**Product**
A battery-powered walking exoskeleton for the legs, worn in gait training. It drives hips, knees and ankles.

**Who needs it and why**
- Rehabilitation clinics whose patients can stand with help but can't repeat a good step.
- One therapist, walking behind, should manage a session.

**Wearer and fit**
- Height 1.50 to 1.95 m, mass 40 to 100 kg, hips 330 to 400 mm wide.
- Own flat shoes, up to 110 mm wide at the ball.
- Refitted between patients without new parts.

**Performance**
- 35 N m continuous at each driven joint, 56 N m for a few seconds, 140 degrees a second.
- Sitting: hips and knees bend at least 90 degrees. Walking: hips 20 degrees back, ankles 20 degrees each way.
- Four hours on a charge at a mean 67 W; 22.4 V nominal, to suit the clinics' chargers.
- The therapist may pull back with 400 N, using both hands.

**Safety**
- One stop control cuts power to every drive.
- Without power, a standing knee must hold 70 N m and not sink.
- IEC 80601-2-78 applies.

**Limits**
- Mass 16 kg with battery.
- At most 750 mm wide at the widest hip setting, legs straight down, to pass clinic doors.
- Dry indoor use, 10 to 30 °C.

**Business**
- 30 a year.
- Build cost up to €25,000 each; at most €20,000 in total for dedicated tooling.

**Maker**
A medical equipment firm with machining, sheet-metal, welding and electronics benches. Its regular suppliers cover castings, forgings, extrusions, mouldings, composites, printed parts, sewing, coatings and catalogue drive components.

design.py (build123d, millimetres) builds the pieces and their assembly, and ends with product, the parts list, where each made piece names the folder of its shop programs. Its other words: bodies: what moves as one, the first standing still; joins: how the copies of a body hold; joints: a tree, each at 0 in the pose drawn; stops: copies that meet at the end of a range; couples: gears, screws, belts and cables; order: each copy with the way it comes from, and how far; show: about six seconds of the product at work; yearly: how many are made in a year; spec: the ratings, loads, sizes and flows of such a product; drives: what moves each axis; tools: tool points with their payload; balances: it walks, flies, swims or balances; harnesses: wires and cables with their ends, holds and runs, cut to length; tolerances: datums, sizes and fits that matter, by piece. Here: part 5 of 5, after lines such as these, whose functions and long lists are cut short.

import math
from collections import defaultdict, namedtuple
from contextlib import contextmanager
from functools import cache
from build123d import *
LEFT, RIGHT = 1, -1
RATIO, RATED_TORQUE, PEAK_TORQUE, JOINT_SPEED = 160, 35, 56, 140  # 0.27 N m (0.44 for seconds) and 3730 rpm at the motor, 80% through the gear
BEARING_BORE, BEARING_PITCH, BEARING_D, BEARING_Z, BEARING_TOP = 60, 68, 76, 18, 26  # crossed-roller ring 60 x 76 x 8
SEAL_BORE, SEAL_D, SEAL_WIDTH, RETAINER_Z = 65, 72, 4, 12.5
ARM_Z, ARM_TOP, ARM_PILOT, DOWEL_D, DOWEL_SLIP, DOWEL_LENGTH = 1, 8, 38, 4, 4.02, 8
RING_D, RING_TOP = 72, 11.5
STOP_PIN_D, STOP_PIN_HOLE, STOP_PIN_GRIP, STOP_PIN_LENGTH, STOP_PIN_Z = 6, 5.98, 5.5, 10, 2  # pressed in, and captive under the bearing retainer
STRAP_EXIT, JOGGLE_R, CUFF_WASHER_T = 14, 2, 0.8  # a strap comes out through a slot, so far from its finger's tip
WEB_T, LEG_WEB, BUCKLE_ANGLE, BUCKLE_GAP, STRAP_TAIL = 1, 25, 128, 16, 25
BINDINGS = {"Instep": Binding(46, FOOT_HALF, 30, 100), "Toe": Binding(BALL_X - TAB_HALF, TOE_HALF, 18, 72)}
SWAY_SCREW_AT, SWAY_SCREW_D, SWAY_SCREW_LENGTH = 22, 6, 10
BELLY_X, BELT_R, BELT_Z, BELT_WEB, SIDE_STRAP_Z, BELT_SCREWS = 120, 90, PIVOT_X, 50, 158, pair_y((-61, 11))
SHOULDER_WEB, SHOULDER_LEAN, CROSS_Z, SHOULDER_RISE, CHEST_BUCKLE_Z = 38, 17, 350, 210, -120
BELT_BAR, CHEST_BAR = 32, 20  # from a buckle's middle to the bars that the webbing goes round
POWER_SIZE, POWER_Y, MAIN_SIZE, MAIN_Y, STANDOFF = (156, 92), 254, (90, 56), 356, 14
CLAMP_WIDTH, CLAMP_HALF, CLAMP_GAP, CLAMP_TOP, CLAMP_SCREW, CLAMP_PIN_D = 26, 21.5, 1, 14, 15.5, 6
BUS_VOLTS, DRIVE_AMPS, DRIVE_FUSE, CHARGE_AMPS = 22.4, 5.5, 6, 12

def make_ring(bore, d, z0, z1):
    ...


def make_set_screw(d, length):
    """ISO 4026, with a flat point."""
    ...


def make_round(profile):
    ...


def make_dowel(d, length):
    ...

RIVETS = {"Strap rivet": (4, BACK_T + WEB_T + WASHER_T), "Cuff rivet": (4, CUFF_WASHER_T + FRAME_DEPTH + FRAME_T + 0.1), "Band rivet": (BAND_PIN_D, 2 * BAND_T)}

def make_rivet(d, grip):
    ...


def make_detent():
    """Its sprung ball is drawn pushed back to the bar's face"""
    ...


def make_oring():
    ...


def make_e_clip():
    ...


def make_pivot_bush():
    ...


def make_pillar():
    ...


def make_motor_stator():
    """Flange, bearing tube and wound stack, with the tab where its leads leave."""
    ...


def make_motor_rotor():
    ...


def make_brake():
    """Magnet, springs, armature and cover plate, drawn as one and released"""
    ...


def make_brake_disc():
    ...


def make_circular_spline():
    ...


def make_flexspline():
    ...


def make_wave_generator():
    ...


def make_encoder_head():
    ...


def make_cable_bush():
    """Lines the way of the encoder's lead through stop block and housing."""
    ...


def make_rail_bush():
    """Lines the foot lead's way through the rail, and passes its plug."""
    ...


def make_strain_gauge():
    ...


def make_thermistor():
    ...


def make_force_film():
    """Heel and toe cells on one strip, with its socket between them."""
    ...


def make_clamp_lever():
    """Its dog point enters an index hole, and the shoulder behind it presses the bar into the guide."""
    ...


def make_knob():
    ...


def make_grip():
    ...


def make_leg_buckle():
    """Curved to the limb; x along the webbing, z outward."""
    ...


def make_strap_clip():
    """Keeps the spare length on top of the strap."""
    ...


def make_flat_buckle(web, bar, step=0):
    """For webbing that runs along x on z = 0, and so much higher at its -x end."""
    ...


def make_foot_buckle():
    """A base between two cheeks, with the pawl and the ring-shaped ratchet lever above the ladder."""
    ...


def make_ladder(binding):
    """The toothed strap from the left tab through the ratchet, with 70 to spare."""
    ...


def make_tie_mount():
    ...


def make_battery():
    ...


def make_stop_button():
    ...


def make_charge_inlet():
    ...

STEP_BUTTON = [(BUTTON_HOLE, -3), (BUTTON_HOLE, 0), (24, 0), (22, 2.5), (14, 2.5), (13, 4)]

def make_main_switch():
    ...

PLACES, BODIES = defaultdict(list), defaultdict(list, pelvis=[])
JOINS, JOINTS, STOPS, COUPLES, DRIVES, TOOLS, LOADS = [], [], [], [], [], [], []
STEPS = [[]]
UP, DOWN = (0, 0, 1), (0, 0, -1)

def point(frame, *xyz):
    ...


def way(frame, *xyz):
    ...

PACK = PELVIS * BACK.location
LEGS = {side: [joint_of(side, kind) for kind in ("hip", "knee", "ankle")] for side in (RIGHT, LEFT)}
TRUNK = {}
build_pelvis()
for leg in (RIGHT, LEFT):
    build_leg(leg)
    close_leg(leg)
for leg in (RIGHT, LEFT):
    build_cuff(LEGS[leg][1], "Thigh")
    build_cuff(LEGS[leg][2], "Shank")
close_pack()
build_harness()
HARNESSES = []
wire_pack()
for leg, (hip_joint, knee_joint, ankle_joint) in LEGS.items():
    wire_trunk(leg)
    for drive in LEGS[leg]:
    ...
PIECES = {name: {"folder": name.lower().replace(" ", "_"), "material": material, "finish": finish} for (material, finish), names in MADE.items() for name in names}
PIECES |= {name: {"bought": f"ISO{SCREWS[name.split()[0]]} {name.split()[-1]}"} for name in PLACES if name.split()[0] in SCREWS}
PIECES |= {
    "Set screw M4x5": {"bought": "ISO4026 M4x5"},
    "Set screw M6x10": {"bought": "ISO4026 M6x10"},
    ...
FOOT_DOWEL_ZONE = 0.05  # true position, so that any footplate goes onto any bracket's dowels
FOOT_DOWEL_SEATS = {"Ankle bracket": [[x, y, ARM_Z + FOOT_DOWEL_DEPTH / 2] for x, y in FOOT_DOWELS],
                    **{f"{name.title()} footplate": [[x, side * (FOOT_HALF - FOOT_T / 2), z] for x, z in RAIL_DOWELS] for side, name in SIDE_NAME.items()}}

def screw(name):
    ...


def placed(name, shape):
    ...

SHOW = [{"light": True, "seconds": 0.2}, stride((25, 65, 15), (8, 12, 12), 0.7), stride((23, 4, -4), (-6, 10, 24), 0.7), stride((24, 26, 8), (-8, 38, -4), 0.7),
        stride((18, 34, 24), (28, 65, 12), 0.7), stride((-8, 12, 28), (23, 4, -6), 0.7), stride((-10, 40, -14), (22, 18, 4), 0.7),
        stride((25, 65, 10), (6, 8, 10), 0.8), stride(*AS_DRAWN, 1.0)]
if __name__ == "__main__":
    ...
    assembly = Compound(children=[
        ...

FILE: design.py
        *screw("Sunk screw M4x12"),  # Sunk screw M4x12
        *screw("Sunk screw M4x50"),  # Sunk screw M4x50
        *screw("Sunk screw M5x12"),  # Sunk screw M5x12
        *screw("Sunk screw M5x16"),  # Sunk screw M5x16
        *screw("Sunk screw M6x12"),  # Sunk screw M6x12
        *placed("Set screw M4x5", make_set_screw(4, 5)),  # Set screw M4x5
        *placed("Set screw M6x10", make_set_screw(SWAY_SCREW_D, SWAY_SCREW_LENGTH)),  # Set screw M6x10
        *placed("Washer M6", make_ring(6.4, 12, 0, 1.6)),  # Washer M6
        *placed("Washer M4", make_ring(4.3, 9, 0, CUFF_WASHER_T)),  # Washer M4
        *placed("Dowel 4x8", make_dowel(DOWEL_D, DOWEL_LENGTH)),  # Dowel 4x8
        *placed("Dowel 6x10", make_dowel(STOP_PIN_D, STOP_PIN_LENGTH)),  # Dowel 6x10
        *placed("Clamp pin", make_dowel(CLAMP_PIN_D, 2 * CLAMP_TOP)),  # Clamp pin
        *placed("Insert M3", make_ring(3, 4, -4, 0)),  # Insert M3
        *placed("Standoff M3", make_ring(3, 4.2, 0, STANDOFF)),  # Standoff M3
        *placed("Strap rivet", make_rivet(*RIVETS["Strap rivet"])),  # Strap rivet
        *placed("Cuff rivet", make_rivet(*RIVETS["Cuff rivet"])),  # Cuff rivet
        *placed("Band rivet", make_rivet(*RIVETS["Band rivet"])),  # Band rivet
        *placed("E-clip", make_e_clip()),  # E-clip
        *placed("O-ring", make_oring()),  # O-ring
        *placed("Main switch", make_main_switch()),  # Main switch
        *placed("Motor stator", make_motor_stator()),  # Motor stator
        *placed("Motor rotor", make_motor_rotor()),  # Motor rotor
        *placed("Brake", make_brake()),  # Brake
        *placed("Brake disc", make_brake_disc()),  # Brake disc
        *placed("Circular spline", make_circular_spline()),  # Circular spline
        *placed("Flexspline", make_flexspline()),  # Flexspline
        *placed("Wave generator", make_wave_generator()),  # Wave generator
        *placed("Bearing inner ring", make_ring(BEARING_BORE, BEARING_PITCH - 0.05, BEARING_Z, BEARING_TOP)),  # Bearing inner ring
        *placed("Bearing outer ring", make_ring(BEARING_PITCH + 0.05, BEARING_D, BEARING_Z, BEARING_TOP)),  # Bearing outer ring
        *placed("Lip seal", make_ring(SEAL_BORE, SEAL_D, RETAINER_Z, RETAINER_Z + SEAL_WIDTH)),  # Lip seal
        *placed("Encoder ring", make_ring(SEAL_BORE + 0.06, RING_D, ARM_TOP, RING_TOP)),  # Encoder ring
        *placed("Encoder head", make_encoder_head()),  # Encoder head
        *placed("Cable bush", make_cable_bush()),  # Cable bush
        *placed("Rail bush", make_rail_bush()),  # Rail bush
        *placed("Strain gauge", make_strain_gauge()),  # Strain gauge
        *placed("Force film", make_force_film()),  # Force film
        *placed("Pivot bush", make_pivot_bush()),  # Pivot bush
        *placed("Clamp lever", make_clamp_lever()),  # Clamp lever
        *placed("Knob", make_knob()),  # Knob
        *placed("Pillar", make_pillar()),  # Pillar
        *placed("Detent", make_detent()),  # Detent
        *placed("Grip", make_grip()),  # Grip
        *placed("Leg buckle", make_leg_buckle()),  # Leg buckle
        *placed("Strap clip", make_strap_clip()),  # Strap clip
        *placed("Belt buckle", make_flat_buckle(BELT_WEB, BELT_BAR)),  # Belt buckle
        *placed("Chest buckle", make_flat_buckle(SHOULDER_WEB, CHEST_BAR, 2 * WEB_T)),  # Chest buckle
        *placed("Foot buckle", make_foot_buckle()),  # Foot buckle
        *placed("Instep ladder", make_ladder(BINDINGS["Instep"])),  # Instep ladder
        *placed("Toe ladder", make_ladder(BINDINGS["Toe"])),  # Toe ladder
        *placed("Tie mount", make_tie_mount()),  # Tie mount
        *placed("Battery", make_battery()),  # Battery
        *placed("Stop button", make_stop_button()),  # Stop button
        *placed("Stop button nut", make_ring(22, 29, -5, 0)),  # Stop button nut
        *placed("Charge inlet", make_charge_inlet()),  # Charge inlet
        *placed("Thermistor", make_thermistor()),  # Thermistor
        *placed("Step button", make_round(STEP_BUTTON)),  # Step button
    ])

product = {
    "name": "Lower-limb gait training exoskeleton",
    "yearly": 30,
    "pieces": PIECES,
    "bodies": BODIES,
    "joins": JOINS,
    "joints": JOINTS,
    "stops": STOPS,
    "couples": COUPLES,
    "drives": DRIVES,
    "tools": TOOLS,
    "harnesses": HARNESSES,
    "tolerances": {piece: {"features": [{"at": at, "position": FOOT_DOWEL_ZONE} for at in seats]} for piece, seats in FOOT_DOWEL_SEATS.items()},
    "order": STEPS[0],
    "show": SHOW,
    "balances": True,  # the wearer balances it, with crutches or a therapist
    "spec": {"grams": 16000, "volts": BUS_VOLTS, "watts": 67, "run_hours": 4,
             "loads": [*LOADS, {"on": TRUNK["bar"], "newtons": 400, "way": [-1, 0, 0]},
                       {"on": TRUNK["beam"], "newtons": round(2000 * PEAK_TORQUE / CROSS_Z), "at": point(PACK, 0, CROSS_Z, 0), "way": way(PACK, *DOWN)},
                       *[{"joint": j.name, "newton_metres": RATED_TORQUE} for j in LEGS[RIGHT]]]},
}
